**Kick-off: patrol robot for substations**

A grid operator wants an outdoor wheeled inspection robot to replace night rounds in its substations. It will own the robots, and its own fitters will repair them on site. We plan 100 a year.

**What it does**
- Patrols for 8 hours on 48 V, using 120 W on average, at 1.2 m/s or more.
- Carries the operator's zoom camera and thermal camera, up to 0.5 kg each. The lenses are at least 1.0 m above the ground. They look from 40° below the horizon to 80° above it, all the way round without stopping to unwind, and the zoom view stays clear in rain.
- Also carries a 16-line lidar, 103 mm across, and a forward-looking stereo camera with a flange 66 mm square.

**Where it works**
- Outdoors all year, IP55.
- Gates 800 mm wide; aisles 1.1 m wide, in which it must turn round. It must also move sideways along a row of cabinets.
- Ramps of 15°, on which it must also park without power; cable covers 40 mm high.
- Nothing above 1.4 m, because of live conductors.
- At most 75 kg, for the van's ramp.

**What it must fit**
- The operator's docks have two horizontal contacts, 218 and 242 mm above the ground, giving 54.6 V at 15 A.
- An emergency stop must halt every motion but leave the computer on. A dead robot must roll when pushed.

**Repair**
- Battery, tyres and wheel drives are changed with hand tools, with the robot upright.

**Money and making**
- Works cost: 15,000 euros, without cameras and lidar.
- Tooling: 40,000 euros for the whole robot.
- We are a small machine builder with milling, turning and sheet-metal work. Two fitters assemble everything, so nothing may need shimming or scraping to fit.

---

## What the yard asks of the wheels

I budget 60 kg. A first sum of the pieces comes nearer 68 kg, so I size drives and brakes for 68: 68 × 9.81 / 4 = 167 N a wheel, and 500 N as a 3 g jolt. On a 15° ramp the weight pulls with 68 × 9.81 × sin 15° = 173 N.

Energy: 120 W × 8 h = 960 Wh. A 48 V, 25 Ah pack holds 1,200 Wh.

## Turning round in 1.1 m

| Choice | Option | Result |
|---|---|---|
| Steering | Skid steering | Tyres scrub: 0.8 × 167 N × 426/514 × 0.077 m = 8.5 N m a wheel in every turn; no sideways travel |
| | Front wheels steer, the inner one by 40° | The body's corner sweeps a circle of about 2.4 m |
| | **All four steer ±90°** | Spins in 0.93 m and drives sideways; costs four more drives |
| Wheel drive | Motors in the body | A universal joint stops near 45°; bevel gears add two pairs and their seals at each wheel |
| | **Gearless hub motors** | Only a cable crosses the steering axis |
| Holding the head | Servo and brake | Another part and its power on each axis |
| | **Worm, one start** | Lead angle 4.1°, below the 6° of friction 0.1: it holds without power at rest; creep under jolts is to be tested |
| Body skin | Injection moulded | A tool for a 788 × 510 mm shell would swallow the tooling budget |
| | Folded sheet | Many seams to seal by hand |
| | **Vacuum formed** | Two simple forms, openings routed |

Wheelbase is 426 mm and track 514 mm. Each steering axis passes through the tyre's middle, so drive force does not turn the wheel.

## Wheel, steering and suspension

**Wheel.** The tyre is solid, 154 × 80 mm, so it cannot puncture. It is stretched over the hub, has a bead in a groove, and is levered off outward. The motor's stator sits on a fixed hollow axle. Where slot and flat weaken the axle, a jolt gives 500 N × 60 mm / about 155 mm³ = 190 MPa, or 380 with a notch factor of 2. Quenched and tempered 42CrMo4 yields at 750; fatigue is still to be worked out. A spring-applied 8 N m brake sits under the cap.

**Steering.** An 80 W gear motor stands beside the spindle and drives it through equal 30-tooth gears, module 1.5. At 25 N m peak the tooth force is 25 / 0.0225 = 1,110 N, or about 170 MPa at the root of a 12 mm face in C45, which yields above 300. Flank pressure has yet to be summed; it may call for hardened teeth. Dowels set the gears' distance, so the fitters adjust nothing. A finger on the housing stops the arm at ±100°.

**Suspension.** On a rigid frame one wheel would hang in the air on rough ground, with its drive and brake. Two equal 100 mm links at each wheel give 20 mm of bump and 6 mm of droop. The spring is squeezed 6 mm at 26 N/mm, so 156 N. The damper moves 0.6 mm for each millimetre of the wheel, so this carries 93 N of body a wheel.

| Axis | Needed | Rated / peak |
|---|---|---|
| Wheel, 15° ramp | 173 N × 0.077 m / 4 = 3.3 N m; 6.7 if only two wheels grip | 6 / 16 N m |
| Steering on the spot | 0.8 × 167 N × 80 mm / 4 = 2.7 N m | 10 / 25 N m |
| Tilt | 1 kg of cameras, 50 mm off the axis: 0.5 N m; pods and windows add about 0.3 | 4 / 8 N m |
| Pan | 10 kg at 0.1 m, to 60°/s in a quarter second: 0.4 N m | 4 / 8 N m |
| Wiper | 1 N at 49 mm, friction 1: 0.05 N m | 0.2 / 0.3 N m |

## Mast and head

The mast is a 120 mm square tube, 3 mm thick. The stereo camera sets that width, not strength: it goes in through an opening 78 mm wide, which leaves 21 mm of front wall each side. The tilt axis lies at 1,136 mm.

Pan and tilt each have the same drive: stepper, 2:1 belt and 50:1 worm on a dowelled bracket. The pan axle is the same spindle as in the steering, with the same bearings and seal. One hollow shaft carries both camera pods and their cables.

## Materials and processes at 100 a year

| Pieces | Material | Process and what it asks |
|---|---|---|
| Frame beams | 6061 box tube, 25 × 2 | Sawn, welded |
| Axle carriers | 6061 | Milled; all inner pivots of an axle in one block, welded well away from them |
| Base plate, chins, battery bay | 5052 | Laser-cut; chins and bay bent |
| Steering housings, posts, links, wheel arms | 6061 | Milled; spindle seats bored in one set-up |
| Spindles, pivot pins, tilt shaft | Stainless 303 | Turned |
| Axles | 42CrMo4, nickel-plated | Turned |
| Steering gears; worm wheels | C45; phosphor bronze | Hobbed |
| Shell, deck | ABS | Vacuum formed; 1.5° draft on the deck |
| Wheel wells, steering covers | ASA | Injection moulded; 1° draft |
| Nose plate, lidar tray, sensor panel, deck cleats | PA12 | Nylon powder printing, no tool |
| Camera pods | 6061 | Milled |
| Charging strips | Brass, gold-plated | Milled |

Only the wells and covers earn a mould: they are large hollow pieces, and with four of each on a robot we need 400 a year. That is where the tooling money goes, beside the two forms for shell and deck.

Motors, brakes, dampers, bearings, slip rings, encoders, computer and power units are bought.

## Power, stopping and cables

The pack mates blind with a socket in the base plate. Each driver has its own 25 A fuse. Both charging inputs pass a diode, so the strips are dead off the dock.

The stop button works a two-channel relay. It cuts the wheel and steering supply, the brakes' supply, and the motor supply of pan, tilt and wiper. The computer has another feed. A key switch opens the brakes from a small reserve battery, for pushing. With a key that stays turned, only the fitter would hold the robot against 173 N on a 15° ramp. So this one springs back, and the brakes close as soon as he lets go of it. The key also opens the stop circuit, which closes again when it springs back; the controller then keeps every drive off and the brakes closed until the operator starts the robot afresh. The key sits 325 mm above the ground, so the fitter stoops, with one hand on it and the other pushing; whether one man can move the robot so is to be tried. No robot is delivered until we have seen the brakes catch it on such a ramp.

Each hub cable leaves through the axle, runs along the arm to a plug under the spindle, and passes a slip ring above it, so steering never twists it. Another slip ring, in the pan spindle, lets the head turn without end.

## Building and repairing it

1. Weld and coat the frame.
2. Build each wheel and steering unit on the bench, then pin it to the frame.
3. Fit chins, electronics, lidar and mast.
4. Lower the joined bodywork over the mast and screw it from below.
5. Fit the finished head, then the sensor panel.
6. Hang the battery bay on its four screws.

For service the bodywork slides 290 mm up the mast, where a plunger holds it. With the robot propped up, a wheel drops out once its axle nut is loose and its four clamp screws are off; then its plug pulls out. The battery bay is lowered, unhooked and drawn out between the wheels.

## Check against the brief

| Target | Verdict |
|---|---|
| 8 h at 120 W, 48 V | Met on paper with a new, warm pack, at 80 % of it; frost and age can take the rest, so real use is to be tested and the pack enlarged if need be |
| 1.2 m/s | Met: 187 rpm × 0.484 m = 1.5 m/s |
| Cameras, 0.5 kg each | Met for weight: tilt needs 0.8 of 4 N m; the operator must still give their sizes, to check the pods |
| Lens above 1.0 m | Met: 1.136 m when level, 1.06 m when looking fully down |
| 40° down, 80° up, all round | Met: 45°, 90°, endless |
| Clear view in rain | Wiper fitted; to be tested |
| Lidar and stereo camera | Met: 103 mm seat; 66 mm flange through a 78 mm opening |
| IP55 | To be tested |
| Outdoors all year | Not shown: lithium cells must not charge below 0 °C, and the model has no heater yet; summer heat inside is to be worked out |
| 800 mm gate | Met: 616 mm wide, 678 mm while the wheels swing |
| Turn in 1.1 m; go sideways | Met: 0.93 m; ±90° |
| Climb 15° | Met with four wheels gripping; with two, above rated torque and so only briefly |
| Park on 15° | Met: the two downhill brakes alone give 2 × 8 / 0.077 = 208 N against 173 N |
| 40 mm covers | To be tested: 55 mm lies clear under the axle clamps, but one wheel needs about 11 N m and a push from the others, and the tyres need friction of tan(61° / 2) = 0.6, doubtful in the wet; larger tyres if they slip |
| Below 1.4 m | Met: about 1.25 m with the pods tilted |
| 75 kg | Not shown: 68 kg before the harness leaves 7 kg for it; to be summed, then weighed |
| Dock | Met as drawn: strips centred at 218 and 242 mm, with 6 mm each way for sag; how far the mast's weight at the rear lifts the nose is to be worked out, and may call for other springs |
| Stop; push when dead | Met by the circuit on level ground if the wheels stand parallel; after a broken-off spin they must first be turned by hand against their gear motors, which is to be tried; pushing with one hand on the key is to be tried too; on a ramp it is not safe until the brakes have been seen to catch the robot there |
| Repair upright, hand tools | Met for the battery, though tight, and for wheel drives, with the robot propped up; levering off a tyre is to be tested |
| No shimming | Served by dowels and matched bearings; a tolerance sum must show that the worms, with 0.04 mm of backlash, never bind |
| 15,000 euros; 40,000 euros tooling | Not costed; to be done before release. Served by having only two moulds, by formed skins and shared head and steering parts |

Trade-offs I accept, and one open point:
- The battery bay passes the tyres with 4 mm each side.
- Added body weight makes the robot sit lower, 1 mm for each 9 N a wheel.
- The centre of mass, estimated at 350 mm high, is not accepted but open: it needs a tilt test, and a sum for a hard stop down a 15° ramp.
- Leads with the same pin-out, such as two sonars, can still be swapped; trying each sensor and drive by itself shows it, at the first test and after any repair that unplugs them.

design.py (build123d, millimetres) builds the pieces and their assembly, and ends with product, the parts list, where each made piece names the folder of its shop programs. Its other words: bodies: what moves as one, the first standing still; joins: how the copies of a body hold; joints: a tree, each at 0 in the pose drawn; stops: copies that meet at the end of a range; loops: pins that close a linkage; couples: gears, screws, belts and cables; rolls: how it runs on the floor; springs: their two ends; cables: drawn only; order: each copy with the way it comes from, and how far; show: about six seconds of the product at work; along: threaded on before the wire is fixed; yearly: how many are made in a year; spec: the ratings, loads, sizes and flows of such a product; drives: what moves each axis; tools: tool points with their payload. Part 1 of 5:

FILE: design.py
"""Outdoor inspection robot: four steered hub-motor wheels on wishbones, lidar, mast and pan-tilt camera head."""
import functools
import math

from build123d import *


ADD, CUT, KEEP = Mode.ADD, Mode.SUBTRACT, Mode.INTERSECT


def four(u, v, at=(0, 0)):
    return [(at[0] + a * u, at[1] + b * v) for a in (-1, 1) for b in (-1, 1)]


def circle(d, count, start=0):
    return [(d / 2 * math.cos(math.radians(start + 360 * k / count)), d / 2 * math.sin(math.radians(start + 360 * k / count))) for k in range(count)]


# ---- Axes. The nose points to -y, the robot's left to +x.
WHEELBASE, TRACK = 426, 514
MAST_Y, TILT_Z = 188, 1136
STEER_RANGE, TILT_DOWN, TILT_UP, WIPER_SWEEP = 100, 50, 95, 88  # steering works to 10 short of its stops, tilt to 5

# ---- Threads, ISO 261, and clearance holes, ISO 273
PITCH = {2: 0.4, 3: 0.5, 4: 0.7, 5: 0.8, 6: 1, 8: 1.25}
CLEAR = {2: 2.4, 3: 3.4, 4: 4.5, 5: 5.5, 6: 6.6, 8: 9}
LEAD_IN = 0.5
SLIP = {4: 4.02, 5: 5.02}  # stock oversize reamers, for the hole in which a pressed dowel slides
TIGHT = 0.01  # the press of a bearing's ring: k6 on a spindle or the tilt shaft, M7 in a cheek or worm bracket
HUB_TIGHT, CAP_TIGHT, SPINDLE_TIGHT = 0.03, 0.02, 0.02  # P7 and N7 in the warm, turning hubs, tight to 90 C, and N7 round the spindles; these rings are also set with retaining compound
KEYS = {12: (4, 4, 2.5, 1.8), 17: (5, 3, 1.9, 1.2), 22: (6, 6, 3.5, 2.8)}  # DIN 6885 by shaft, the low form on 17: width, height, depth in shaft and in hub
GASKET_T, GASKET_GAP = 2, 1.4  # closed-cell foam, free and squeezed

# ---- Hub motor: z runs outboard along the axle from the tyre's middle
TYRE_D, TYRE_W, SHOULDER_R, TREAD_DEPTH, TREAD_BLOCKS = 154, 80, 14, 3.5, 24
HUB_D, HUB_BORE, HUB_MOUTH, HUB_STEP = 112, 98, -34, 32
CAP_D, CAP_END = 88, 51
TYRE_BEAD = (18, 26, 2.5)  # from, to and depth of the groove that keeps the tyre on
TYRE_BORE = 109  # 2.7 % under the hub
STACK = (-22, 14)
STATOR_D, STATOR_SLOTS, MAGNET_BORE = 87, 18, 88.2
BRAKE_D, BRAKE_DISCS, BRAKE_DISC_T, BRAKE_END, BRAKE_LUGS = 70, (22.5, 26.1), 2.4, 40, circle(74, 3, 60)
BRAKE_ROOM = BRAKE_DISCS[1] + BRAKE_DISC_T + 0.5
INNER_BEARING_Z, OUTER_BEARING_Z, HUB_SEAL_Z = -46, 41, -56  # 6904, 6901 and a 20 x 35 x 7 seal
HUB_SCREWS, COVER_FACE, COVER_BOSS_END = circle(105, 6), -40, -57
HUB_RING_Z, HUB_FLOAT = -31.4, 0.2
AXLE_D, AXLE_SEAT, AXLE_BORE, AXLE_END, AXLE_FLAT, SEAT_FLAT = 16, 20, 9, -98, 6.5, 8.5
AXLE_SLOTS, AXLE_SLOT_W, AXLE_PLUG_Z = [(-81, -62), (-41, -23)], 8, -57  # cable ways, with a seal between them
AXLE_Z = TYRE_D / 2

# ---- Corner: the origin lies on the floor under the steering axis, x runs outboard
ARM_W, ARM_BACK, ARM_FACE, ARM_UNDER, ARM_TOP, ARM_FOOT = 44, -86, -60, 161, 171, 71
ARM_SLOT, ARM_PORT, ARM_SCREWS, ARM_DOWELS = 8, 13, circle(34, 4, 45), circle(34, 2, 90)
ARM_WEB, ARM_WINDOW, ARM_WINDOW_END = -68, (112, 146), -44  # the back of the web over the axle's seat, and the window above it
CLAMP_Z, CLAMP_SCREWS = (55, AXLE_Z - AXLE_FLAT), four(6.5, 15, ((ARM_BACK + ARM_FACE) / 2, 0))
SPINDLE_FLANGE, SPINDLE_BORE, SPINDLE_L, GEAR_SEAT, GEAR_L = 42, 12, 85, 22, 16
SEAL_Z, SEAL_W, LOWER_BEARING_Z, UPPER_BEARING_Z, GEAR_Z = 8, 5, 17, 42, 49  # along the spindle
SPACER_L, SPINDLE_KEY, WHEEL_LEAD_Z = UPPER_BEARING_Z - LOWER_BEARING_Z - 7, (62, 22), -7  # the key's middle and length
SNAP_GROOVE = (38.2, 1.6)  # for a snap ring SB 37
RING_L, RING_D, READER_GAP, HUB_NOSE, GEAR_HUB = 11, 32, 0.5, 27, 32
NUT_Z = GEAR_Z + GEAR_L + RING_L
NECK_D, WEB_Z, FLANGE_Z, FLANGE_TOP, HOUSING_OUT, HOUSING_W = 48, 186, 212, 222, 30, 62
STOP_FINGER = (24.2, 31, 20, 164)  # from x, to x, width, lower end
COVER_SCREWS = [(x, y) for x in (-26, 11) for y in (-36, 36)]
COVER_IN, COVER_TOP, COVER_RIDGE, COVER_EAVE, COVER_NOTCH, COVER_WALL, COVER_EAR = -77, 330, -29, 304, 272, 2, 3
DRAFT = 1  # degrees, on the moulded pieces
COVER_PORTS, CORNER_CABLES = [(20.5, 300), (-20.5, 300)], (7, 6)  # y and z of the cables' way out, and their diameters
STEER_MODULE, STEER_TEETH, STEER_FACE, STEER_BACKLASH, PINION_L = 1.5, 30, 12, 0.06, 22
MOTOR_X = -STEER_MODULE * STEER_TEETH
BRIDGE_Z, BRIDGE_LEGS = (238, 243), [(x, y) for x in (-68, 20) for y in (-21, 21)]
BRIDGE_DOWELS = [(MOTOR_X / 2, y) for y in (-20.5, 20.5)]  # they set the gears' distance and the encoder's gap
PILLARS, PILLAR_H, CAPSULE = circle(43, 2, 90), 15, (22, 47, 2.5)  # slip ring over the spindle: diameter, length and flange
MOTOR_D, MOTOR_L, MOTOR_PILOT, MOTOR_SHAFT, MOTOR_SCREWS = 42, 80, 25, 12, circle(34, 4, 45)
READER_SCREWS = [(21.5, -10), (21.5, 10)]
POST_X, POST_W, POST_FOOT, RIB_Y = (-91, -81), 78, 112, (20, 28)
POST_SCREWS, POST_DOWELS = four(12, 9.5, (0, 203.5)), [(0, 194), (0, 213)]
POST_RELIEF_W, POST_RELIEF_H, POST_RELIEF_DEPTH = 56, 12, 4.5  # a recess in its foot, where the wheel arm swings past
LINK_L, LINK_DROOP, LINK_SPREAD, LINK_EYE, LEG_Y = 100, 15, 90, 16, (29.1, 39)
LINK_DOWN, LINK_UP = 3.5, 11.5  # degrees of droop and bump
PIN_D, PIN_GRIP = 8, 2 * LEG_Y[1] + 0.3
OUTER_LOW = (-100, 120)
OUTER_HIGH = (OUTER_LOW[0], OUTER_LOW[1] + LINK_SPREAD)
INNER_LOW = (OUTER_LOW[0] - LINK_L * math.cos(math.radians(LINK_DROOP)), OUTER_LOW[1] + LINK_L * math.sin(math.radians(LINK_DROOP)))
INNER_HIGH = (INNER_LOW[0], INNER_LOW[1] + LINK_SPREAD)
PIVOTS = [OUTER_LOW, OUTER_HIGH, INNER_LOW, INNER_HIGH]
SPRING_Z, SPRING_FITTED, SPRING_FREE, SPRING_D, SPRING_WIRE = 33, 54, 60, 32, 4


def damper_length(lift=0):
    return math.sqrt(LINK_L ** 2 + LINK_SPREAD ** 2 + 2 * LINK_L * LINK_SPREAD * math.sin(math.radians(LINK_DROOP - lift)))


DAMPER_OUT, DAMPER_IN = damper_length(-LINK_DOWN) - damper_length(), damper_length() - damper_length(LINK_UP)

# ---- Frame
BEAM, BEAM_WALL, BEAM_X, BEAM_Z, END_BEAM_Y, END_BEAM_L = 25, 2, 130, 250, 370.5, 470
PLATE_Z, PLATE_T, PLATE_X, PLATE_Y, NOTCH_X = BEAM_Z + BEAM, 4, 243, 385, 146
FLOOR_Z = PLATE_Z + PLATE_T
NOTCH_Y, NOTCH_STEP, SEAL_T = 82, (210, 54), 4
WELL_SEAL_W, WELL_SEAL_H = 9, 7.5
CARRIER_WEB, CARRIER_END, BRACE_H = (41, 46), 6, 16
BAY_X, BAY_Y, BAY_Z, SHEET = 112, (-167, 97), 141, 2
BAY_SCREWS = [(x, y) for x in (-BEAM_X, BEAM_X) for y in (-100, 60)]
BAY_DROP, KEYHOLE = 11, 11  # its screws let the bay down so far, and it slides so far back to come off their heads
BATTERY, BATTERY_PLUG, BATTERY_PLUG_D, BATTERY_PLUG_H, PAD_T = (218, 258, 128), (0, 70), 30, 14, 6
SOCKET_H, SOCKET_SCREWS = 26, [(BATTERY_PLUG[0] + x, BATTERY_PLUG[1]) for x in (-25, 25)]
HANDLE_X, HANDLE_Y, HANDLE_H, HANDLE_D = 200, 112, 60, 10
DRAINS, DRAIN_D = [(0, 160), (-100, -345)], 10  # under the mast and in the nose
CHIN_SCREWS = [(x, -END_BEAM_Y) for x in (-200, 0, 200)]

# ---- Navy shell: half width, half length and height of its rim, crease and top
SHELL_RINGS = [(255, 394, 200), (244, 390, 364), (208, 316, 401)]
RIM_Z, SHELL_TOP = SHELL_RINGS[0][2], SHELL_RINGS[2][2]
SHELL_WALL, SHELL_R, SHELL_HATCH = 3.1, 9, (150, -270, 100)
UPSTAND, UPSTAND_H, UPSTAND_DRAFT, GUIDE_GAP = (165, -285, 277), 10, 10, 2.3  # raises the hatch and the mast's guide hole out of any water under the deck
WELL_FOOT, WELL_HEAD, WELL_TOP, WELL_BACK, WELL_WALL = 71, 46, 354, 110, 2.5
BRACKETS, BRACKET_HOLE = [(x, y) for x in (228, -228) for y in (-315, -110, 110, 315)], 9  # each screw floats 2 under its washer
LAMP_X, LAMP_Z, LAMP_W, LAMP_H, LAMP_SCREWS, LAMP_DEPTH = 169.5, 325.5, 97, 29, [(-40, 0), (40, 0)], 12
NOSE_FOOT, NOSE_HEAD, NOSE_TOP, NOSE_T, NOSE_BLEND = 130, 82, 275, 7.5, 30
NOSE_SCREWS = [(x, z) for x in (-88, 88) for z in (212, 234)]
STRIP_L, STRIP_W, STRIP_T, STRIP_Y, STRIP_Z, STRIP_STUDS = 138, 12, 4, -402, (218, 242), (-62, 62)
CHIN_Y, CHIN_KNEE, CHIN_TOP_X, CHIN_FOOT, CHIN_LIP = -386, 197, 250, (160, -343, 128), 28
STRIP_H, LUG_T, LUG_BARREL, CUP, CUP_H = CHIN_Y - STRIP_Y + 0.1, 0.8, -10.5, (-15.5, 6.5, 6.2), 9  # each strip's terminal, potted in a cup
PANEL_Z, PANEL_W, PANEL_H, PANEL_SCREWS = 325, 216, 66, four(100, 24)  # service panel
PANEL_WASHER, PANEL_WASHER_GAP = 1, 0.8  # rubber under each unit's collar, free and squeezed
PANEL_WINDOW = (PANEL_W - 34, PANEL_H - 20)
PANEL_HOLES = {"stop": (-60, 22.3), "switch": (-10, 22.3), "socket": (32, 20.2), "release": (70, 22.3)}

# ---- White deck
DECK_X, DECK_NOSE_X, DECK_FRONT, DECK_BROW, DECK_REAR, DECK_TOP, DECK_LIP = 204, 178, -363, -187, 292, 500, 417
DECK_WALL, DECK_R, DECK_DRAFT, DECK_FOOT, DECK_GAP = 3, 7, 1.5, 380, 1.2
STAY_Z, STAY_LIFT, STAY_THREAD, STAY_BUSH = 476, 290, 38, (10, 6.5, 9)  # holds the raised bodywork; its bush's diameter, bore and length
CLEATS = [(x, y) for x in (-186, 186) for y in (-150, 30, 200)]
CHANNEL_X, CHANNEL_Z, CHANNEL_FRONT, TRAY_WALL = 61, 488, -216, 2.5
OVAL_L, OVAL_H, OVAL_T, OVAL_HOLE = 54, 27, 4, (46, 19)
FRONT_OVAL, SIDE_OVALS = (121, 397), [(-266, 427), (250, 428)]
LINE_W, LINE_FRONT, LINE_BACK = 7, (162, 12), (172, 88)  # half width and distance up the slope
LIDAR_Y, LIDAR_D, LIDAR_SEAT, LIDAR_Z, LIDAR_BANDS, LIDAR_SCREWS = -117, 103, 475, 520, (17, 83, 97), four(31, 31)
LIDAR_COLLAR, LIDAR_SEAL_T, LIDAR_SEAL_GAP = (121, 2.5), 10, 6.5
LEG_X, LEG_W, LEG_T, LEG_SCREWS = 52, 84, 3, [(x, LIDAR_Y + y) for x in (-66, 66) for y in (-30, 30)]

# ---- Mast
MAST, MAST_WALL, MAST_R, MAST_TOP = 120, 3, 8, 970
FOOT, FOOT_T, FOOT_SCREWS = 170, 8, four(70, 70)
MAST_Z, MAST_PORT, MAST_GAP = FLOOR_Z + FOOT_T, (330, 30), 1.3
TOP_PLATE, TOP_PLATE_T, NECK_SCREWS = 160, 20, circle(95, 4)
MAST_CLEAT, CLEAT_BOLTS, CLEAT_SCREWS, CLEAT_SCREW_Z = (80, 12, 39), (-16, 16), (-32, 32), 942
SENSOR_PANEL, SENSOR_Z, SENSOR_WINDOW = (93, 149, 4), 870.5, (78, 803, 929)
SLOT_WINDOW, STEREO_Z, STEREO_X, MIC_Z = (42, 23, 919), 856, 17, (-23, 25)
PANE_D, PANE_T, MEMBRANE = 20, 1.5, (11, 0.3)  # the lenses' windows and the microphones' membranes
STEREO_SCREWS, RANGER_SCREWS = [(x, STEREO_Z + z) for x, z in four(28, 28)], [(-29, 917), (29, 917)]
SENSOR_POSTS = four(28, 44, (0, STEREO_Z))  # screwed from the mast's back

# ---- Head: the origin lies where the pan and tilt axes cross
HEAD_NECK_D, NECK_WALL, NECK_Z = 116, 6, (MAST_TOP + TOP_PLATE_T - TILT_Z, -93)
CASE_X, CASE_Y, CASE_Z, HOOD_T, HEAD_FLOOR_T = 58, 90, (-91, 62), 3, 8
HEAD_FLOOR_Z, CHEEK_X, TILT_BEARING_X = CASE_Z[0] + HEAD_FLOOR_T, 48, 44
CHEEK_SCREWS, CHEEK_DOWELS, CHEEK_LIP, PAN_HUB_SCREWS = four(52, 70), four(52, 50), 1.9, circle(58, 4, 45)
HOOD_TABS, HOOD_TAB_W, LEDGE = (-28, 28), 20, (1.6, 3)  # the hood's front stands in slots of a ledge, so far proud and so thick
HOOD_REAR_SCREWS, HOOD_TOP_SCREWS = [(x, z) for x in (-52.5, 52.5) for z in (-62, 36)], four(52.5, 62)
WORM_MODULE, WORM_TEETH, WORM_D, WORM_LEAD, WORM_L, WHEEL_FACE = 1, 50, 14, 3.15, 24, 10
WORM_SEAT = 8.006  # k5
WORM_HELIX = math.degrees(math.atan(WORM_LEAD / (math.pi * WORM_D)))
WORM_Y, DRIVE_BASE, DRIVE_WALLS = 32.07, 15, (20, 25.5)
DRIVE_SCREWS, STEPPER_SCREWS = four(11, 11, (0, 64)), four(15.5, 15.5)  # NEMA 17
DRIVE_DOWELS, DRIVE_COUNTERBORE = [(-14, 64), (14, 64)], (8, 2.4)  # the dowels set the worm's distance
BELT_C, BELT_ANGLE, PULLEY_TEETH, PULLEY_X = 44.54, 45, (40, 20), -27  # GT2, 150 long
STEPPER_AT = (WORM_Y + BELT_C * math.cos(math.radians(BELT_ANGLE)), BELT_C * math.sin(math.radians(BELT_ANGLE)))
PAN_WHEEL_Z = HEAD_FLOOR_Z + DRIVE_BASE
PAN_Z = PAN_WHEEL_Z + WHEEL_FACE / 2 - GEAR_L - GEAR_Z
PAN_READER_Z, READER_POST_SCREWS = PAN_Z + NUT_Z - 5, [(37, -7), (37, 7)]
HEAD_BOARD, HEAD_BOARD_AT, HEAD_BOARD_HOLES = (88, 54), (0, -58), four(39, 22)
VIDEO_Y, VIDEO_Z, VIDEO_T, VIDEO_SCREWS = (-73, -31), (-8, 32), 13, [(-76.5, 26), (-27.5, 26)]  # the cameras' Ethernet switch
TILT_SHAFT_END, TILT_BORE, TILT_END_D = 82, 10, 17
STOP_R, STOP_SLOT = 28, (6, 3)  # a pin in each cheek runs in an arc slot of the pod plate, so wide and deep
STOP_PIN = circle(2 * STOP_R, 1, 180 - (TILT_UP - TILT_DOWN) / 2)
STOP_ARC = TILT_UP + TILT_DOWN - 2 * math.degrees((STOP_SLOT[0] - 5) / 2 / STOP_R)
POD_X, POD_Y, POD_H, POD_WALL, POD_FRONT_WALL, POD_R = (64, 158), (-101, 83), 104, 3, 5, 4
POD_PLATE_X, POD_SPIGOT_X, POD_LUG_X = 60, 68.5, 74
POD_CORD, POD_GROOVE = 1.5, (65.2, 67.2, 1.1)  # O-ring, and its groove from, to and deep
POD_BOTTOM_SCREWS, POD_REAR_SCREWS = [(70.7, -38), (70.7, 45)], [(70.7, -26), (70.7, 26)]
LENS_X, BEZEL_D, BEZEL_T, BEZEL_SEAT, WINDOW_D = 112, 73, 1.2, 68, 58
CAMERA_SCREWS, CAMERA_FLANGE = four(17, 35, (-38, 0)), 86
WIPER_AT, WIPER_TAIL, BLADE = (76, -31), -13, (20, 78)
WIPER_Z, WIPER_HEAD_T, LEAF_W, LEAF_T, LEAF_KNEE, LEAF_ANGLE, LEAF_FREE = 7, 2, 6, 0.5, 8, 5, 3  # the arm is bent 3 degrees further than it sits, and presses with 1 N

# ---- Electrics on the base plate: size, place, and the screws' half spacing
DEVICES = {
    "driver": ((96, 76, 32), [(190, -50), (190, 50), (-190, -50), (-190, 50)], (36, 43)),
    "computer": ((170, 100, 55), [(0, -300)], (70, 55)),
    "converter": ((60, 50, 30), [(-55, -200), (55, -200)], (35, 0)),
    "inertial": ((40, 40, 24), [(0, LIDAR_Y)], (25, 0)),
    "contactor": ((44, 44, 56), [(-68, 62)], (0, 27)),
    "safety": ((36, 70, 60), [(68, 52)], (0, 40)),
    "switch": ((90, 52, 26), [(-155, 336)], (50, 0)),
    "radio": ((90, 52, 30), [(155, 336)], (50, 0)),
    "diode": ((56, 30, 24), [(180, -345)], (33, 0)),
    "fuses": ((56, 100, 30), [(-106, -32)], (0, 55)),
    "reserve": ((44, 70, 30), [(110, -32)], (0, 40)),
}
DEVICE_FLANGE = 4
BOARD, BOARD_AT, BOARD_HOLES, STANDOFF_H = (130, 76), (0, -30), four(60, 33), 12
CHARGE_PORT, CHARGE_PORT_D, CHARGE_CORES = (100, -345), 16, [(0, 3), (0, -3)]
FRONT_PLUGS = ["sonar 2", "sonar 5", "lamp 2", "computer", "inertial", "light bar", "lamp 1", "sonar 3", "sonar 1"]
REAR_PLUGS = ["sonar 6", "right drivers", "programmer", "supply", "head", "safety", "battery", "left drivers", "sonar 4"]
CONTROL_PLUGS = {name: (12 * k - 48, y) for row, y in ((FRONT_PLUGS, -31), (REAR_PLUGS, 31)) for k, name in enumerate(row)} | {"charger": (56, -12)}
HEAD_PLUGS = {"tilt encoder": (-28, -20), "pan motor": (-28, 22), "video switch": (-17, 22), "slip ring": (-2, 22), "wiper": (19, 22), "pan encoder": (30, 12), "tilt motor": (0, -10)}


def device_holes(kind):
    return sorted(set(four(*DEVICES[kind][2])))


def device_screws():
    return [(x + u, y + v) for kind in DEVICES for x, y in DEVICES[kind][1] for u, v in device_holes(kind)] + SOCKET_SCREWS


def shifted(spots, u=0, v=0):
    return [(a + u, b + v) for a, b in spots]


# ================================================================ Features
PLANES = {"x": Plane.YZ, "y": Plane.XZ, "z": Plane.XY}
WAYS = {"x": Vector(1, 0, 0), "y": Vector(0, 1, 0), "z": Vector(0, 0, 1)}


def point(axis, spot, level):
    return PLANES[axis].from_local_coords(tuple(spot[:2])) + WAYS[axis] * level


def rect(u0, u1, v0, v1, r=0):
    return [(u0, v0, r), (u1, v0, r), (u1, v1, r), (u0, v1, r)]


def centred(w, h, r=0, at=(0, 0)):
    return rect(at[0] - w / 2, at[0] + w / 2, at[1] - h / 2, at[1] + h / 2, r)


def mirrored(half):
    """A whole outline from its half at +u."""
    return half + [(-p[0], *p[1:]) for p in half[::-1]]


def outline(points):
    """A sketch through corners (u, v); a third figure is the corner's radius, or its chamfer if negative."""
    at, runs = [Vector(*p[:2]) for p in points], []
    for k, p in enumerate(points):
        size = p[2] if len(p) > 2 else 0
        back, on = (at[k - 1] - at[k]).normalized(), (at[(k + 1) % len(at)] - at[k]).normalized()
        half = math.radians(back.get_angle(on)) / 2
        leg = size / math.tan(half) if size > 0 else -size
        crown = at[k] + (back + on).normalized() * (size / math.sin(half) - size) if size > 0 else None
        runs.append((at[k] + back * leg, crown, at[k] + on * leg))
    with BuildSketch() as sketch:
        with BuildLine():
            for (start, crown, end), after in zip(runs, runs[1:] + runs[:1]):
                if crown is not None:
                    ThreePointArc(start, crown, end)
                elif (end - start).length > 1e-6:
                    Line(start, end)
                if (after[0] - end).length > 1e-6:
                    Line(end, after[0])
        make_face()
    return sketch.sketch


def prism(axis, points, start, end, mode=ADD, on=Location()):
    """An outline extruded along an axis; its coordinates are the other two, in the order x, y, z."""
    sketch = outline(points) if isinstance(points, list) else points
    way = (Location((0, 0, 0), on.orientation) * Pos(WAYS[axis])).position
    extrude(on * Pos(WAYS[axis] * start) * PLANES[axis].location * sketch, amount=end - start, dir=way, mode=mode)


def seats(axis, spots, level, side=1):
    """Places on a face, with z pointing out of it."""
    return [Plane(point(axis, s, level), x_dir=PLANES[axis].x_dir, z_dir=WAYS[axis] * side).location for s in spots]


def rod(axis, d, start, end, spots=((0, 0),), mode=ADD):
    with Locations(*seats(axis, spots, (start + end) / 2)):
        Cylinder(d / 2, abs(end - start), mode=mode)


def hole(axis, d, start, end, spots=((0, 0),)):
    rod(axis, d, start, end, spots, CUT)


def sink(axis, d, wide, level, side, spots=((0, 0),)):
    """A 90 degree countersink or lead-in at the mouth of a hole."""
    with Locations(*seats(axis, spots, level, -side)):
        Cone(wide / 2, d / 2, (wide - d) / 2, align=(Align.CENTER, Align.CENTER, Align.MIN), mode=CUT)


def seat(axis, d, start, end, spots=((0, 0),)):
    """A fitted bore with a lead-in at its start."""
    hole(axis, d, start, end, spots)
    sink(axis, d, d + 2 * LEAD_IN, start, 1 if start > end else -1, spots)


def tapped(axis, d, start, end, spots):
    """A blind thread, drilled three pitches deeper."""
    hole(axis, d, start, end, spots)
    hole(axis, d - PITCH[d], start, end + math.copysign(3 * PITCH[d], end - start), spots)


def countersunk(axis, d, start, end, spots):
    """For an ISO 10642 screw whose head lies at start."""
    hole(axis, CLEAR[d], start, end, spots)
    sink(axis, CLEAR[d], 2.24 * d, start, 1 if start > end else -1, spots)


def counterbored(axis, d, size, start, end, spots):
    """For a screw whose head lies in a recess of size (diameter, depth) at start."""
    hole(axis, CLEAR[d], start, end, spots)
    hole(axis, size[0], start, start + math.copysign(size[1], end - start), spots)


def turned(profile, mode=ADD):
    """An outline (radius, z) revolved about z."""
    revolve(Plane.XZ.location * outline(profile), Axis.Z, mode=mode)


def hexagon(flats, turn=0):
    return circle(flats / math.cos(math.pi / 6), 6, turn)


def flange(plane, a, b, angle, t, leg):
    """Bends sheet up, at a radius of t, along the edge a to b, which has the sheet on its left. leg(plane) gives the flange's outline. Returns the flange's plane."""
    a, b = plane.from_local_coords(a), plane.from_local_coords(b)
    along, up = (a - b).normalized(), plane.z_dir
    hinge = Axis(a + up * 2 * t, along)
    revolve(Face(Wire.make_polygon([a, b, b + up * t, a + up * t])), hinge, angle)
    z_dir = up.rotate(Axis((0, 0, 0), along), angle)
    child = Plane((a + b) / 2 + (up - z_dir) * 2 * t, x_dir=along, z_dir=z_dir)
    prism("z", leg(child), 0, t, on=child.location)
    return child


def setback(angle, t):
    return 2 * t * math.tan(math.radians(angle) / 2)


def gear_outline(module, teeth, backlash, helix=0):
    """Involute teeth, 20 degrees, the first on +x."""
    slant = math.cos(math.radians(helix))
    pitch, press = module * teeth / 2 / slant, math.atan(math.tan(math.radians(20)) / slant)
    base, tip, root = pitch * math.cos(press), pitch + module, pitch - 1.25 * module
    involute = lambda a: math.tan(a) - a
    half = lambda r: (math.pi * module / 2 / slant - backlash) / (2 * pitch) + involute(press) - involute(math.acos(min(base / r, 1)))
    with BuildSketch() as sketch:
        with BuildLine():
            for k in range(teeth):
                at = lambda r, side, k=k: (r * math.cos(2 * math.pi * k / teeth + side * half(r)), r * math.sin(2 * math.pi * k / teeth + side * half(r)))
                ThreePointArc(at(root, -1), at(pitch, -1), at(tip, -1))
                ThreePointArc(at(tip, -1), at(tip, 0), at(tip, 1))
                ThreePointArc(at(tip, 1), at(pitch, 1), at(root, 1))
                Line(at(root, 1), at(root, -1, k + 1))
        make_face()
    return sketch.sketch


def keyway(bore, start, end, axis="z"):
    w, _, _, deep = KEYS[bore]
    prism(axis, rect(0, bore / 2 + deep, -w / 2, w / 2), start, end, CUT)


def keyseat(d, z, length):
    w, _, deep, _ = KEYS[d]
    prism("x", centred(w, length, w / 2, (0, z)), d / 2 - deep, d, CUT)


# ================================================================ Standard parts
def shank(d, start, length):
    return [(d / 2, start), (d / 2, -length, -0.12 * d), (0, -length)]


@functools.cache
def make_cap_screw(d, length):  # ISO 4762
    head, key = {2: (3.8, 1.5), 3: (5.5, 2.5), 4: (7, 3), 5: (8.5, 4), 6: (10, 5), 8: (13, 6)}[d]
    with BuildPart() as screw:
        turned([(0, d), (head / 2, d, -0.1 * d), (head / 2, 0), *shank(d, 0, length)])
        prism("z", hexagon(key), 0.45 * d, d, CUT)
    return screw.part


@functools.cache
def make_button_screw(d, length):  # ISO 7380
    with BuildPart() as screw:
        turned([(0, 0.55 * d), (0.6 * d, 0.55 * d, 0.5 * d), (0.95 * d, 0.1 * d), (0.95 * d, 0), *shank(d, 0, length)])
        prism("z", hexagon({3: 2, 4: 2.5, 5: 3, 6: 4}[d]), 0.15 * d, d, CUT)
    return screw.part


@functools.cache
def make_sunk_screw(d, length):  # ISO 10642
    with BuildPart() as screw:
        turned([(0, 0), (1.12 * d, 0), *shank(d, -0.62 * d, length)])
        prism("z", hexagon({3: 2, 4: 2.5, 5: 3}[d]), -0.44 * d, 0, CUT)
    return screw.part


@functools.cache
def make_tapping_screw(d=2.9, length=9.5):  # ISO 7049
    with BuildPart() as screw:
        turned([(0, 2.4), (2.75, 2.4, -1), (2.75, 0), (d / 2, 0), (d / 2, 2.3 - length), (0.3, -length), (0, -length)])
        for w, h in ((2.8, 0.7), (0.7, 2.8)):
            prism("z", centred(w, h), 1.1, 3, CUT)
    return screw.part


@functools.cache
def make_ring(bore, d, length, start=0):  # inserts, washers and plain sleeves
    with BuildPart() as ring:
        turned(rect(bore / 2, d / 2, start, start + length))
    return ring.part


@functools.cache
def make_nut(d, flats, high):
    with BuildPart() as nut:
        prism("z", hexagon(flats), 0, high)
        hole("z", d, 0, high)
    return nut.part


@functools.cache
def make_clinch_nut(d):
    neck, body, high = {4: (5.4, 7.9, 2), 5: (6.4, 8.7, 2), 6: (8.7, 11, 4)}[d]
    with BuildPart() as nut:
        turned([(d / 2, -0.9), (neck / 2, -0.9), (neck / 2, 0), (body / 2, 0), (body / 2, high), (d / 2, high)])
    return nut.part


@functools.cache
def make_inner_ring(bore, d, wide):
    with BuildPart() as ring:
        turned(rect(bore / 2, (bore + 0.32 * (d - bore)) / 2, 0, wide))
    return ring.part


@functools.cache
def make_outer_ring(bore, d, wide, rim=0):
    """With its balls and seals; rim: the diameter of a flange 1.5 thick."""
    race, lip = (bore + 0.32 * (d - bore)) / 2 + 0.05, (d - 0.3 * (d - bore)) / 2
    with BuildPart() as ring:
        turned([(race, 0.3), (lip, 0.3), (lip, 0), (d / 2, 0), (d / 2, wide), (lip, wide), (lip, wide - 0.3), (race, wide - 0.3)])
        if rim:
            turned(rect(d / 2 - 0.5, rim / 2, wide - 1.5, wide))
    return ring.part


@functools.cache
def make_lip_seal(bore, d, wide):  # DIN 3760 A, its open side up
    with BuildPart() as seal:
        turned([(bore / 2 + 1, 0), (d / 2, 0), (d / 2, wide), (d / 2 - 1.2, wide), (d / 2 - 1.2, 1.4), (bore / 2 + 2, 1.4), (bore / 2 + 2, wide - 1), (bore / 2 + 0.8, wide - 1), (bore / 2, wide - 2)])
    return seal.part


@functools.cache
def make_o_ring(bore, cord):
    with BuildPart() as ring:
        Torus((bore + cord) / 2, cord / 2)
    return ring.part


@functools.cache
def make_locknut(d, outside, high):  # DIN 981, self-locking
    with BuildPart() as nut:
        turned([(d / 2, 0), (outside / 2 - 3, 0), (outside / 2, 1.5), (outside / 2, high), (d / 2, high)])
        for turn in range(0, 360, 90):
            prism("z", rect(outside / 2 - 2, outside, -2, 2), 0, high, CUT, Rot(0, 0, turn))
    return nut.part


@functools.cache
def make_key(d, length):
    w, high, deep, _ = KEYS[d]
    with BuildPart() as key:
        prism("x", centred(w, length, w / 2), -deep, high - deep)
    return key.part


@functools.cache
def make_dowel(d, length):  # ISO 2338
    with BuildPart() as pin:
        turned([(0, 0), (d / 2, 0, -0.5), (d / 2, length, -0.5), (0, length)])
    return pin.part


@functools.cache
def make_e_clip(groove=6, outside=12, thick=0.7):  # DIN 6799
    with BuildPart() as clip:
        turned(rect(groove / 2, outside / 2, 0, thick))
        prism("z", rect(0, outside, -0.44 * groove, 0.44 * groove), 0, thick, CUT)
    return clip.part


def make_snap_ring():  # SB 37
    with BuildPart() as ring:
        turned(rect(SNAP_GROOVE[0] / 2 - 2.3, SNAP_GROOVE[0] / 2, -1.5, 0))
        prism("z", rect(0, SNAP_GROOVE[0], -3, 3), -1.5, 0, CUT)
    return ring.part


@functools.cache
def make_standoff(high=STANDOFF_H, stud=6):
    with BuildPart() as post:
        prism("z", hexagon(5.5), 0, high)
        rod("z", 3, -stud, 0)
        hole("z", 3, high - 7, high)
    return post.part


# ================================================================ Hub motor
def make_tyre():
    """Stretched over the hub, but clear of its cover; its bead drops into the hub's groove, and it is levered off when worn."""
    bore, clear, (start, end, deep) = TYRE_BORE / 2, HUB_D / 2 + 0.3, TYRE_BEAD
    step, w, r, wall = 360 / TREAD_BLOCKS, TYRE_W / 2, TYRE_D / 2, TYRE_W / 2 - 1.5
    crown = [(-7.5, 1), (1, -2), (8, 2), (7, 13), (-1, 16), (-8.5, 12)]
    shoulder = [(-7, 19.5), (0, 15.5), (7.5, 18.5), (6.5, 41), (-6.5, 41)]
    with BuildPart() as blocks:
        for side in (1, -1):
            for shape, turn in ((crown, 0), (shoulder, 0.5)):
                prism("x", [(side * u, side * (v + 1)) for u, v in shape], r - 15, r + 1, on=Rot(0, 0, 90 + step * (turn + 0.25 * side)))
        turned([(HUB_D / 2, -w), (r, -w, SHOULDER_R), (r, w, SHOULDER_R), (HUB_D / 2, w)], KEEP)
    with BuildPart() as tyre:
        turned([(bore, HUB_MOUTH + 3), (clear, HUB_MOUTH + 1), (clear, -w, -1), (r - 18, -w), (r - 16.5, -wall), (r - TREAD_DEPTH, -wall, 12), (r - TREAD_DEPTH, wall, 12), (r - 16.5, wall), (r - 18, w), (CAP_D / 2 + 0.5, w, -1), (CAP_D / 2 + 0.5, HUB_STEP), (bore, HUB_STEP),
                (bore, end), (bore - deep, end), (bore - deep, start + deep), (bore, start)])
        add([block.transformed((0, 0, k * step)) for k in range(TREAD_BLOCKS) for block in blocks.solids()])
    return tyre.part


def make_hub():
    floor = OUTER_BEARING_Z + 6 + HUB_FLOAT
    with BuildPart() as hub:
        turned([(HUB_BORE / 2, HUB_MOUTH, -0.8), (HUB_D / 2, HUB_MOUTH, -0.3), (HUB_D / 2, HUB_STEP, -0.8), (CAP_D / 2, HUB_STEP, 0.5), (CAP_D / 2, CAP_END, 4), (0, CAP_END), (0, floor + 1),
                (10, floor + 1), (10, floor), (12 - CAP_TIGHT / 2, floor), (12 - CAP_TIGHT / 2, OUTER_BEARING_Z, -LEAD_IN), (BRAKE_D / 2 + 1, OUTER_BEARING_Z), (BRAKE_D / 2 + 1, BRAKE_ROOM), (39, BRAKE_ROOM), (39, STACK[1] + 6), (42, STACK[1] + 6), (42, STACK[1]), (HUB_BORE / 2, STACK[1])])
        hole("z", 13, STACK[1], BRAKE_ROOM, BRAKE_LUGS)  # notches that drive the brake discs
        turned(rect(HUB_D / 2 - TYRE_BEAD[2], HUB_D, *TYRE_BEAD[:2]), CUT)
        tapped("z", 3, HUB_MOUTH, HUB_MOUTH + 8, HUB_SCREWS)
    return hub.part


def make_hub_cover():
    spigot, lip = HUB_BORE / 2 - 0.02, HUB_RING_Z + 2.9
    with BuildPart() as cover:
        turned([(17.5, COVER_BOSS_END, -LEAD_IN), (22, COVER_BOSS_END, -1), (22, COVER_FACE - 2, 1), (45, COVER_FACE - 2), (47, COVER_FACE), (HUB_D / 2, COVER_FACE, -0.5), (HUB_D / 2, HUB_MOUTH), (spigot, HUB_MOUTH),
                (spigot, HUB_RING_Z - 1.1), (spigot - 1.2, HUB_RING_Z - 1.1), (spigot - 1.2, HUB_RING_Z + 1.1), (spigot, HUB_RING_Z + 1.1), (spigot, lip, -LEAD_IN), (44, lip), (44, INNER_BEARING_Z + 9),
                (18.5 - HUB_TIGHT / 2, INNER_BEARING_Z + 9, -LEAD_IN), (18.5 - HUB_TIGHT / 2, INNER_BEARING_Z), (16, INNER_BEARING_Z), (16, HUB_SEAL_Z + 7), (17.5, HUB_SEAL_Z + 7)])
        hole("z", CLEAR[3], COVER_FACE, HUB_MOUTH, HUB_SCREWS)
    return cover.part


def make_axle():
    # Both bearing seats are j5, as the inner rings stand still and the outer ones are tight
    r, collar = AXLE_SEAT / 2, INNER_BEARING_Z + 9
    with BuildPart() as axle:
        turned([(AXLE_BORE / 2, AXLE_END), (AXLE_D / 2, AXLE_END, -1), (AXLE_D / 2, ARM_FACE), (r, ARM_FACE, -0.8), (r, collar), (12.5, collar), (12.5, STACK[0]), (r, STACK[0]), (r, BRAKE_END + 1, -0.8),
                (6, OUTER_BEARING_Z), (6, OUTER_BEARING_Z + 6, -LEAD_IN), (0, OUTER_BEARING_Z + 6), (0, AXLE_SLOTS[1][1] + AXLE_BORE / 2 * math.tan(math.radians(20))), (AXLE_BORE / 2, AXLE_SLOTS[1][1])])
        prism("z", rect(AXLE_FLAT, r, -r, r), ARM_BACK - 0.5, ARM_FACE, CUT)  # flat for the clamp
        prism("z", rect(SEAT_FLAT, r, -r, r), STACK[0], OUTER_BEARING_Z, CUT)  # flat for stator and brake
        for start, end in AXLE_SLOTS:
            prism("x", rect(-AXLE_SLOT_W / 2, AXLE_SLOT_W / 2, start, end, AXLE_SLOT_W / 2), -15, 0, CUT)
    return axle.part


def flatted_bore(start, end):
    """The flat takes the torque; retaining compound fills the play."""
    with BuildSketch() as bore:
        Circle(AXLE_SEAT / 2 + 0.02)
        with Locations((SEAT_FLAT + 0.02 + 5, 0)):
            Rectangle(10, AXLE_SEAT, mode=CUT)
    prism("z", bore.sketch, start, end, CUT)


def make_stator():
    with BuildPart() as stator:
        turned([(0, STACK[0]), (STATOR_D / 2, STACK[0]), (STATOR_D / 2, STACK[1]), (27, STACK[1]), (27, STACK[0] + 6), (16, STACK[0] + 6), (16, STACK[1] + 2), (0, STACK[1] + 2)])
        with PolarLocations(STATOR_D / 2 - 4, STATOR_SLOTS), Locations((0, 0, sum(STACK) / 2)):
            Box(10, 3, STACK[1] - STACK[0], mode=CUT)
        flatted_bore(STACK[0], STACK[1] + 2)
        hole("z", 5, *STACK, [(-23, 0)])  # for the brake's lead
    return stator.part


def make_windings():
    with BuildPart() as coils:
        turned([(29, STACK[0]), (29, STACK[0] - 5, 2), (40.5, STACK[0] - 5, 2), (40.5, STACK[0])])
        turned([(29, STACK[1]), (29, STACK[1] + 5, 2), (40.5, STACK[1] + 5, 2), (40.5, STACK[1])])
        with PolarLocations(STATOR_D / 2 - 6.5, STATOR_SLOTS), Locations((0, 0, sum(STACK) / 2)):
            Box(4, 3, STACK[1] - STACK[0])
        prism("z", rect(-30, -20, -14, 14), STACK[0] - 9, STACK[0])  # terminals and encoder
    return coils.part


def make_magnet_ring():
    with BuildPart() as ring:
        turned(rect(MAGNET_BORE / 2, HUB_BORE / 2 - 0.02, *STACK))
    return ring.part


def make_brake_body():
    """Magnet, armature, and the plates before and between the two discs."""
    a = BRAKE_DISCS[0] - 2.5
    with BuildPart() as body:
        turned([(0, STACK[1] + 2), (15, STACK[1] + 2), (15, a), (BRAKE_D / 2, a), (BRAKE_D / 2, BRAKE_END, -1), (0, BRAKE_END)])
        for z in BRAKE_DISCS:
            turned(rect(20, BRAKE_D, z - 0.1, z + BRAKE_DISC_T + 0.1), CUT)
        flatted_bore(STACK[1] + 2, BRAKE_END)
    return body.part


def make_brake_disc():
    with BuildPart() as disc:
        rod("z", 76, 0, BRAKE_DISC_T)
        rod("z", 12.8, 0, BRAKE_DISC_T, BRAKE_LUGS)
        hole("z", 40.2, 0, BRAKE_DISC_T)
    return disc.part


def make_axle_nut():  # DIN 917 M16 x 1.5
    with BuildPart() as nut:
        prism("z", hexagon(24), 0, 20)
        turned([(0, 0), (14, 0, -1.5), (14, 15), (9, 20, 6), (0, 20)], KEEP)
        hole("z", AXLE_D, 0, 14)
    return nut.part


def make_wheel_socket():
    """Seals the foot of the spindle's bore; z is the spindle's."""
    with BuildPart() as socket:
        turned([(4.5, 2.7), (SPINDLE_BORE / 2 + 0.02, 2.7), (SPINDLE_BORE / 2 + 0.02, 20, -LEAD_IN), (0, 20), (0, 13), (4.5, 13)])
    return socket.part


def make_wheel_plug():
    """Moulded on the hub motor's lead. With the axle's clamp off, the wheel drops clear, and it pulls out and goes back through the arm's window."""
    with BuildPart() as plug:
        turned([(0, WHEEL_LEAD_Z - 5), (5.8, WHEEL_LEAD_Z - 5, 1.5), (5.8, 2.7), (4.52, 2.7), (4.52, 12.7, -LEAD_IN), (0, 12.7)])
        rod("x", ARM_SLOT - 0.2, -12, 0, [(0, WHEEL_LEAD_Z)])
    return plug.part


# ================================================================ Steering
def make_wheel_arm():
    w = ARM_W / 2
    with BuildPart() as arm:
        prism("y", [(w, ARM_TOP), (-54, ARM_TOP, 48), (ARM_BACK, 88, 10), (ARM_BACK, ARM_FOOT), (ARM_FACE, ARM_FOOT), (ARM_FACE, 95, 40), (-56, ARM_UNDER, 42), (w, ARM_UNDER)], -w, w)
        prism("z", [(-100, -w), (w, -w, w), (w, w, w), (-100, w)], ARM_FOOT, ARM_TOP, KEEP)
        rod("z", 19.96, ARM_TOP, ARM_TOP + 1.5)  # pilot for the spindle
        prism("x", [(-AXLE_D / 2 - 0.02, 50), (AXLE_D / 2 + 0.02, 50), (AXLE_D / 2 + 0.02, AXLE_Z + AXLE_D / 2 + 0.02, AXLE_D / 2 + 0.02), (-AXLE_D / 2 - 0.02, AXLE_Z + AXLE_D / 2 + 0.02, AXLE_D / 2 + 0.02)], ARM_BACK, ARM_FACE, CUT)
        prism("z", [(-100, -ARM_SLOT / 2), (ARM_SLOT / 2, -ARM_SLOT / 2, ARM_SLOT / 2), (ARM_SLOT / 2, ARM_SLOT / 2, ARM_SLOT / 2), (-100, ARM_SLOT / 2)], sum(ARM_WINDOW) / 2, ARM_TOP + 2, CUT)  # cable way
        prism("z", rect(-100, ARM_WEB, -ARM_SLOT / 2, ARM_SLOT / 2), ARM_FOOT, ARM_TOP, CUT)  # it runs on behind a web, which holds the seat together against the clamp
        prism("x", rect(-ARM_PORT / 2, ARM_PORT / 2, *ARM_WINDOW, ARM_PORT / 2), ARM_BACK, ARM_WINDOW_END, CUT)  # the wheel's plug passes here
        hole("z", ARM_PORT, ARM_UNDER, ARM_TOP + 2)
        hole("z", CLEAR[4], ARM_UNDER, ARM_TOP, ARM_SCREWS)
        seat("z", SLIP[5], ARM_TOP, ARM_UNDER, ARM_DOWELS)
        tapped("z", 5, ARM_FOOT, ARM_FOOT + 12, CLAMP_SCREWS)
    return arm.part


def make_axle_clamp():
    with BuildPart() as clamp:
        prism("z", rect(ARM_BACK, ARM_FACE - 0.2, -ARM_W / 2, ARM_W / 2, 1), *CLAMP_Z)
        hole("z", CLEAR[5], *CLAMP_Z, CLAMP_SCREWS)
        hole("z", 9.5, CLAMP_Z[0], CLAMP_Z[0] + 6, CLAMP_SCREWS)
    return clamp.part


@functools.cache
def make_spindle():
    """Steers each wheel, and stands still under the head as its pan axle. The top is threaded M20 x 1."""
    r = SPINDLE_BORE / 2
    with BuildPart() as spindle:
        turned([(r, 1.7, -1), (10, 1.7), (10, 0, -LEAD_IN), (SPINDLE_FLANGE / 2, 0, -LEAD_IN), (SPINDLE_FLANGE / 2, 7, -0.3), (14, 7), (14, LOWER_BEARING_Z, -0.3), (12.5 + TIGHT / 2, LOWER_BEARING_Z), (12.5 + TIGHT / 2, GEAR_Z - 0.5, -LEAD_IN),
                (GEAR_SEAT / 2 - 0.01, GEAR_Z - 0.5), (GEAR_SEAT / 2 - 0.01, NUT_Z - 2, -LEAD_IN), (9.2, NUT_Z - 2), (9.2, NUT_Z), (10, NUT_Z), (10, SPINDLE_L, -0.7), (r, SPINDLE_L, -LEAD_IN)])
        hole("z", 4, 0, 7, ARM_SCREWS)
        hole("z", 5, 0, 7, ARM_DOWELS)
        keyseat(GEAR_SEAT, *SPINDLE_KEY)
    return spindle.part


def make_bearing_spacer():
    with BuildPart() as spacer:
        turned([(16.8, 0), (18.45, 0, -0.3), (18.45, SPACER_L, -0.3), (16.8, SPACER_L)])
    return spacer.part


def make_inner_spacer():
    """As long as the outer one: the nut clamps gear and encoder ring hard through it, and the matched bearings keep their own preload."""
    with BuildPart() as spacer:
        turned([(12.55, 0), (14.3, 0, -0.3), (14.3, SPACER_L, -0.3), (12.55, SPACER_L)])
    return spacer.part


def spindle_bore(z):
    """Seats of the lip seal and of both 71805 bearings, which lie between a shoulder and a snap ring; z is the spindle's foot."""
    seat("z", 40, z + SEAL_Z, z + SEAL_Z + SEAL_W)
    seat("z", 37 - SPINDLE_TIGHT, z + SEAL_Z + SEAL_W, z + GEAR_Z)
    hole("z", SNAP_GROOVE[0], z + LOWER_BEARING_Z - SNAP_GROOVE[1], z + LOWER_BEARING_Z)
    hole("z", 33.5, z + GEAR_Z, z + GEAR_Z + 2)

def make_steering_housing():
    w, ear = HOUSING_W / 2, COVER_SCREWS[1][1] + 6
    web = [(POST_X[1], w - 3), (-60, w - 3, 8), (-42, NECK_D / 2, 8), (0, NECK_D / 2)]
    side = [(POST_X[1], w), (-36, w, 6.5), (-32, ear, 4), (17, ear, 4), (21, w, 6.5), (HOUSING_OUT + 1, w, 4)]
    blend = math.radians(40)
    root = [circle(NECK_D, 1, 40)[0], ((NECK_D - STOP_FINGER[2] * math.sin(blend)) / 2 / math.cos(blend), STOP_FINGER[2] / 2, 8.5), (STOP_FINGER[1], STOP_FINGER[2] / 2)]
    with BuildPart() as housing:
        prism("z", side + [(p[0], -p[1], *p[2:]) for p in side[::-1]], FLANGE_Z, FLANGE_TOP)
        prism("z", web + [(p[0], -p[1], *p[2:]) for p in web[::-1]], WEB_Z, FLANGE_Z)
        rod("z", NECK_D, ARM_TOP + SEAL_Z, FLANGE_Z)
        prism("z", rect(STOP_FINGER[0], STOP_FINGER[1], -STOP_FINGER[2] / 2, STOP_FINGER[2] / 2), STOP_FINGER[3], FLANGE_Z)
        prism("z", root + [(p[0], -p[1], *p[2:]) for p in root[::-1]], ARM_TOP + SEAL_Z, FLANGE_Z)
        spindle_bore(ARM_TOP)
        prism("z", rect(-60, -26, -17, 17, 7), WEB_Z + 4, FLANGE_TOP, CUT)  # room under the pinion
        tapped("z", 4, FLANGE_TOP, FLANGE_TOP - 11, BRIDGE_LEGS[:2])
        hole("z", 4, FLANGE_Z, FLANGE_TOP, COVER_SCREWS + BRIDGE_LEGS[2:])
        seat("z", 5, FLANGE_TOP, FLANGE_TOP - 9, BRIDGE_DOWELS)
        tapped("x", 6, POST_X[1], POST_X[1] + 12, POST_SCREWS)
        seat("x", 5, POST_X[1], POST_X[1] + 11, POST_DOWELS)
    return housing.part


def make_motor_bridge():
    with BuildPart() as bridge:
        prism("z", rect(BRIDGE_LEGS[0][0] - 4.5, BRIDGE_LEGS[2][0] + 6, -25.5, 25.5, 4), *BRIDGE_Z)
        rod("z", 8, FLANGE_TOP, BRIDGE_Z[0], BRIDGE_LEGS)
        rod("z", 9, FLANGE_TOP, BRIDGE_Z[0], BRIDGE_DOWELS)
        hole("z", CLEAR[4], FLANGE_TOP, BRIDGE_Z[1], BRIDGE_LEGS)
        seat("z", SLIP[5], FLANGE_TOP, FLANGE_TOP + 10, BRIDGE_DOWELS)
        hole("z", RING_D + 2, *BRIDGE_Z)
        seat("z", MOTOR_PILOT + 0.05, BRIDGE_Z[1], BRIDGE_Z[0], [(MOTOR_X, 0)])
        countersunk("z", 3, *BRIDGE_Z, shifted(MOTOR_SCREWS, MOTOR_X))
        hole("z", 3, *BRIDGE_Z, READER_SCREWS + PILLARS)
    return bridge.part


def gear_hub(top):
    """Its nose bears on a bearing's inner ring only."""
    rod("z", HUB_NOSE, 0, 1)
    rod("z", GEAR_HUB, 1, top)
    seat("z", GEAR_SEAT, 0, GEAR_L)
    keyway(GEAR_SEAT, 0, GEAR_L)


def make_steering_gear():
    with BuildPart() as gear:
        prism("z", gear_outline(STEER_MODULE, STEER_TEETH, STEER_BACKLASH), GEAR_L - STEER_FACE, GEAR_L)
        gear_hub(GEAR_L - STEER_FACE)
    return gear.part


def make_steering_pinion():
    with BuildPart() as gear:
        prism("z", gear_outline(STEER_MODULE, STEER_TEETH, STEER_BACKLASH), PINION_L - STEER_FACE, PINION_L)
        rod("z", 22, 0, PINION_L)
        seat("z", MOTOR_SHAFT, PINION_L, 0)
        keyway(MOTOR_SHAFT, 0, PINION_L)
    return gear.part


def make_steering_motor():
    """Its face lies on z = 0 and its shaft points down."""
    with BuildPart() as motor:
        turned([(7.6, -3), (MOTOR_PILOT / 2, -3, -0.3), (MOTOR_PILOT / 2, 0), (MOTOR_D / 2, 0), (MOTOR_D / 2, 42), (20, 42), (20, MOTOR_L, -2), (0, MOTOR_L), (0, 14), (7.6, 14)])
        hole("z", 3, 0, 7, MOTOR_SCREWS)
        prism("z", rect(10, 22, -26, -12, 1), 16, 33)  # plug
    return motor.part


PINION_Z = ARM_TOP + GEAR_Z + GEAR_L - PINION_L
SHAFT_END = PINION_Z + 0.3 - BRIDGE_Z[1]


def make_steering_shaft():
    top = PINION_Z + PINION_L - BRIDGE_Z[1]
    with BuildPart() as shaft:
        turned([(0, 13.9), (7.5, 13.9), (7.5, top), (MOTOR_SHAFT / 2 - 0.01, top), (MOTOR_SHAFT / 2 - 0.01, SHAFT_END, -0.5), (0, SHAFT_END)])
        prism("x", centred(4, 20, 2, (0, top - PINION_L / 2)), 4, MOTOR_SHAFT / 2 + 1.5)
        hole("z", 4, SHAFT_END, SHAFT_END + 10)
    return shaft.part


@functools.cache
def make_encoder_ring():
    with BuildPart() as ring:
        turned([(GEAR_SEAT / 2, 0), (HUB_NOSE / 2, 0), (HUB_NOSE / 2, 0.5), (RING_D / 2, 0.5), (RING_D / 2, RING_L - 0.5), (HUB_NOSE / 2, RING_L - 0.5), (HUB_NOSE / 2, RING_L), (GEAR_SEAT / 2, RING_L)])
        keyway(GEAR_SEAT, 0, RING_L)
    return ring.part


@functools.cache
def make_encoder_reader():
    with BuildPart() as reader:
        prism("z", rect(RING_D / 2 + READER_GAP, 26, -14, 14, 1), 0, 5)
        hole("z", 3.2, 0, 5, READER_SCREWS)
    return reader.part


def make_capsule():
    """The steering's slip ring; its flange lies on z = 0."""
    d, length, ear = CAPSULE
    with BuildPart() as body:
        turned([(3.55, 0), (d / 2, 0), (d / 2, length, -1), (0, length), (0, 10), (4.55, 10), (4.55, 4), (3.55, 4)])
        prism("z", centred(10, 2 * PILLARS[0][1] + 8, 5), 0, ear)
        hole("z", 7.1, 0, ear)
        hole("z", CLEAR[3], 0, ear, PILLARS)
    return body.part


CAPSULE_Z = BRIDGE_Z[1] + PILLAR_H
ROTOR_END = ARM_TOP + SPINDLE_L - 8 - CAPSULE_Z


def make_capsule_rotor():
    """Its end is bedded in the spindle with silicone adhesive."""
    with BuildPart() as rotor:
        turned([(0, ROTOR_END), (SPINDLE_BORE / 2 - 0.04, ROTOR_END, -LEAD_IN), (SPINDLE_BORE / 2 - 0.04, -1), (3.5, -1), (3.5, 4.05), (4.5, 4.05), (4.5, 9.95), (0, 9.95)])
    return rotor.part


def cover_body(wall):
    """The cover's outside, or with a wall the room in it."""
    slope = math.tan(math.radians(DRAFT))
    w, back, out, lean = HOUSING_W / 2 - wall, COVER_IN + wall, HOUSING_OUT + 1 - wall, lambda z: (z - FLANGE_TOP) * slope
    top, eave = COVER_TOP - wall, COVER_EAVE - 0.65 * wall
    with BuildPart() as body:
        prism("y", [(back, FLANGE_TOP), (out, FLANGE_TOP), (out - lean(eave), eave, 5 - wall), (COVER_RIDGE - 0.2 * wall, top, 12 - wall), (back + lean(top), top, 5 - wall)], -w, w)
        prism("x", mirrored([(w, FLANGE_TOP), (w - lean(top + 1), top + 1)]), back, out, KEEP)
        fillet([e for f in body.faces() if abs(f.normal_at().Y) > 0.99 for e in f.edges() if e.center().Z > FLANGE_TOP + 1], 3 - wall)
        for side in (1, -1):  # the upper outboard corners are scooped
            scoop = outline([(12 - 1.1 * wall, side * (w + 1 + wall)), (16 - 0.8 * wall, side * (w - 7), 4 + wall), (out + 5, side * (w - 7)), (out + 5, side * (w + 1 + wall))])
            extrude(Pos(0, 0, COVER_NOTCH - wall) * scoop, amount=COVER_TOP - COVER_NOTCH + 5, dir=(-slope, -side * slope, 1), mode=CUT)
    return body.part


def cover_moulding():
    with BuildPart() as cover:
        add(cover_body(0))
        for x, y in COVER_SCREWS:
            prism("z", rect(x - 5.5, x + 5.5, min(y * 0.8, y * 1.16), max(y * 0.8, y * 1.16), 1.5), FLANGE_TOP, FLANGE_TOP + COVER_EAR)
        add(cover_body(COVER_WALL), mode=CUT)
        hole("z", CLEAR[4], FLANGE_TOP, FLANGE_TOP + COVER_EAR, COVER_SCREWS)
    return cover.part


GROMMETS = [Location((COVER_IN + (z - FLANGE_TOP) * math.tan(math.radians(DRAFT)), y, z), (0, 90 + DRAFT, 0)) for y, z in COVER_PORTS]


def make_steering_cover():
    with BuildPart() as cover:
        add(cover_moulding())
        with Locations(*GROMMETS):
            Cylinder(5, 3 * COVER_WALL, mode=CUT)
    return cover.part


def make_grommet(bore, groove=10, wall=COVER_WALL, cores=((0, 0),)):
    """Drawn as its cables stretch it."""
    r = groove / 2
    with BuildPart() as grommet:
        turned([(0, -1.5), (r + 1.5, -1.5), (r + 1.5, 0), (r, 0), (r, wall), (r + 1, wall), (r, wall + 1.2), (0, wall + 1.2)])
        hole("z", bore, -1.5, wall + 1.2, cores)
    return grommet.part


def make_drain():
    """A duckbill: it lets water out and none in."""
    r = DRAIN_D / 2
    with BuildPart() as valve:
        turned([(3, 1), (r + 2, 1), (r + 2, 0), (r, 0), (r, -PLATE_T), (r + 1, -PLATE_T), (r - 1, -PLATE_T - 2), (r - 1, -PLATE_T - 10), (0, -PLATE_T - 10), (0, -PLATE_T - 2), (3, -PLATE_T - 2)])
        prism("x", mirrored([(0.6, -PLATE_T - 10), (r, -PLATE_T - 2), (r + 3, -PLATE_T - 2), (r + 3, 1)]), -r - 3, r + 3, KEEP)
    return valve.part


# ================================================================ Suspension
def make_post():
    x, r = OUTER_LOW[0], LINK_EYE / 2
    with BuildPart() as post:
        prism("x", rect(-POST_W / 2, POST_W / 2, POST_FOOT, FLANGE_TOP, 3), *POST_X)
        rib = [(POST_X[0], POST_FOOT), (POST_X[0], FLANGE_TOP), (x - r, FLANGE_TOP, r), (x - r, POST_FOOT, r)]
        for side in (1, -1):
            prism("y", rib, side * RIB_Y[0], side * RIB_Y[1])
            seat("y", PIN_D, side * RIB_Y[1], 0, [OUTER_LOW, OUTER_HIGH])
        prism("x", rect(-14, 14, 134, 178, 7), *POST_X, CUT)
        prism("x", centred(POST_RELIEF_W, 2 * POST_RELIEF_H, 7, (0, POST_FOOT)), POST_X[1] - POST_RELIEF_DEPTH, POST_X[1], CUT)
        hole("x", CLEAR[6], *POST_X, POST_SCREWS)
        hole("x", 11, POST_X[0], POST_X[0] + 4, POST_SCREWS)
        seat("x", SLIP[5], POST_X[1], POST_X[0], POST_DOWELS)
    return post.part
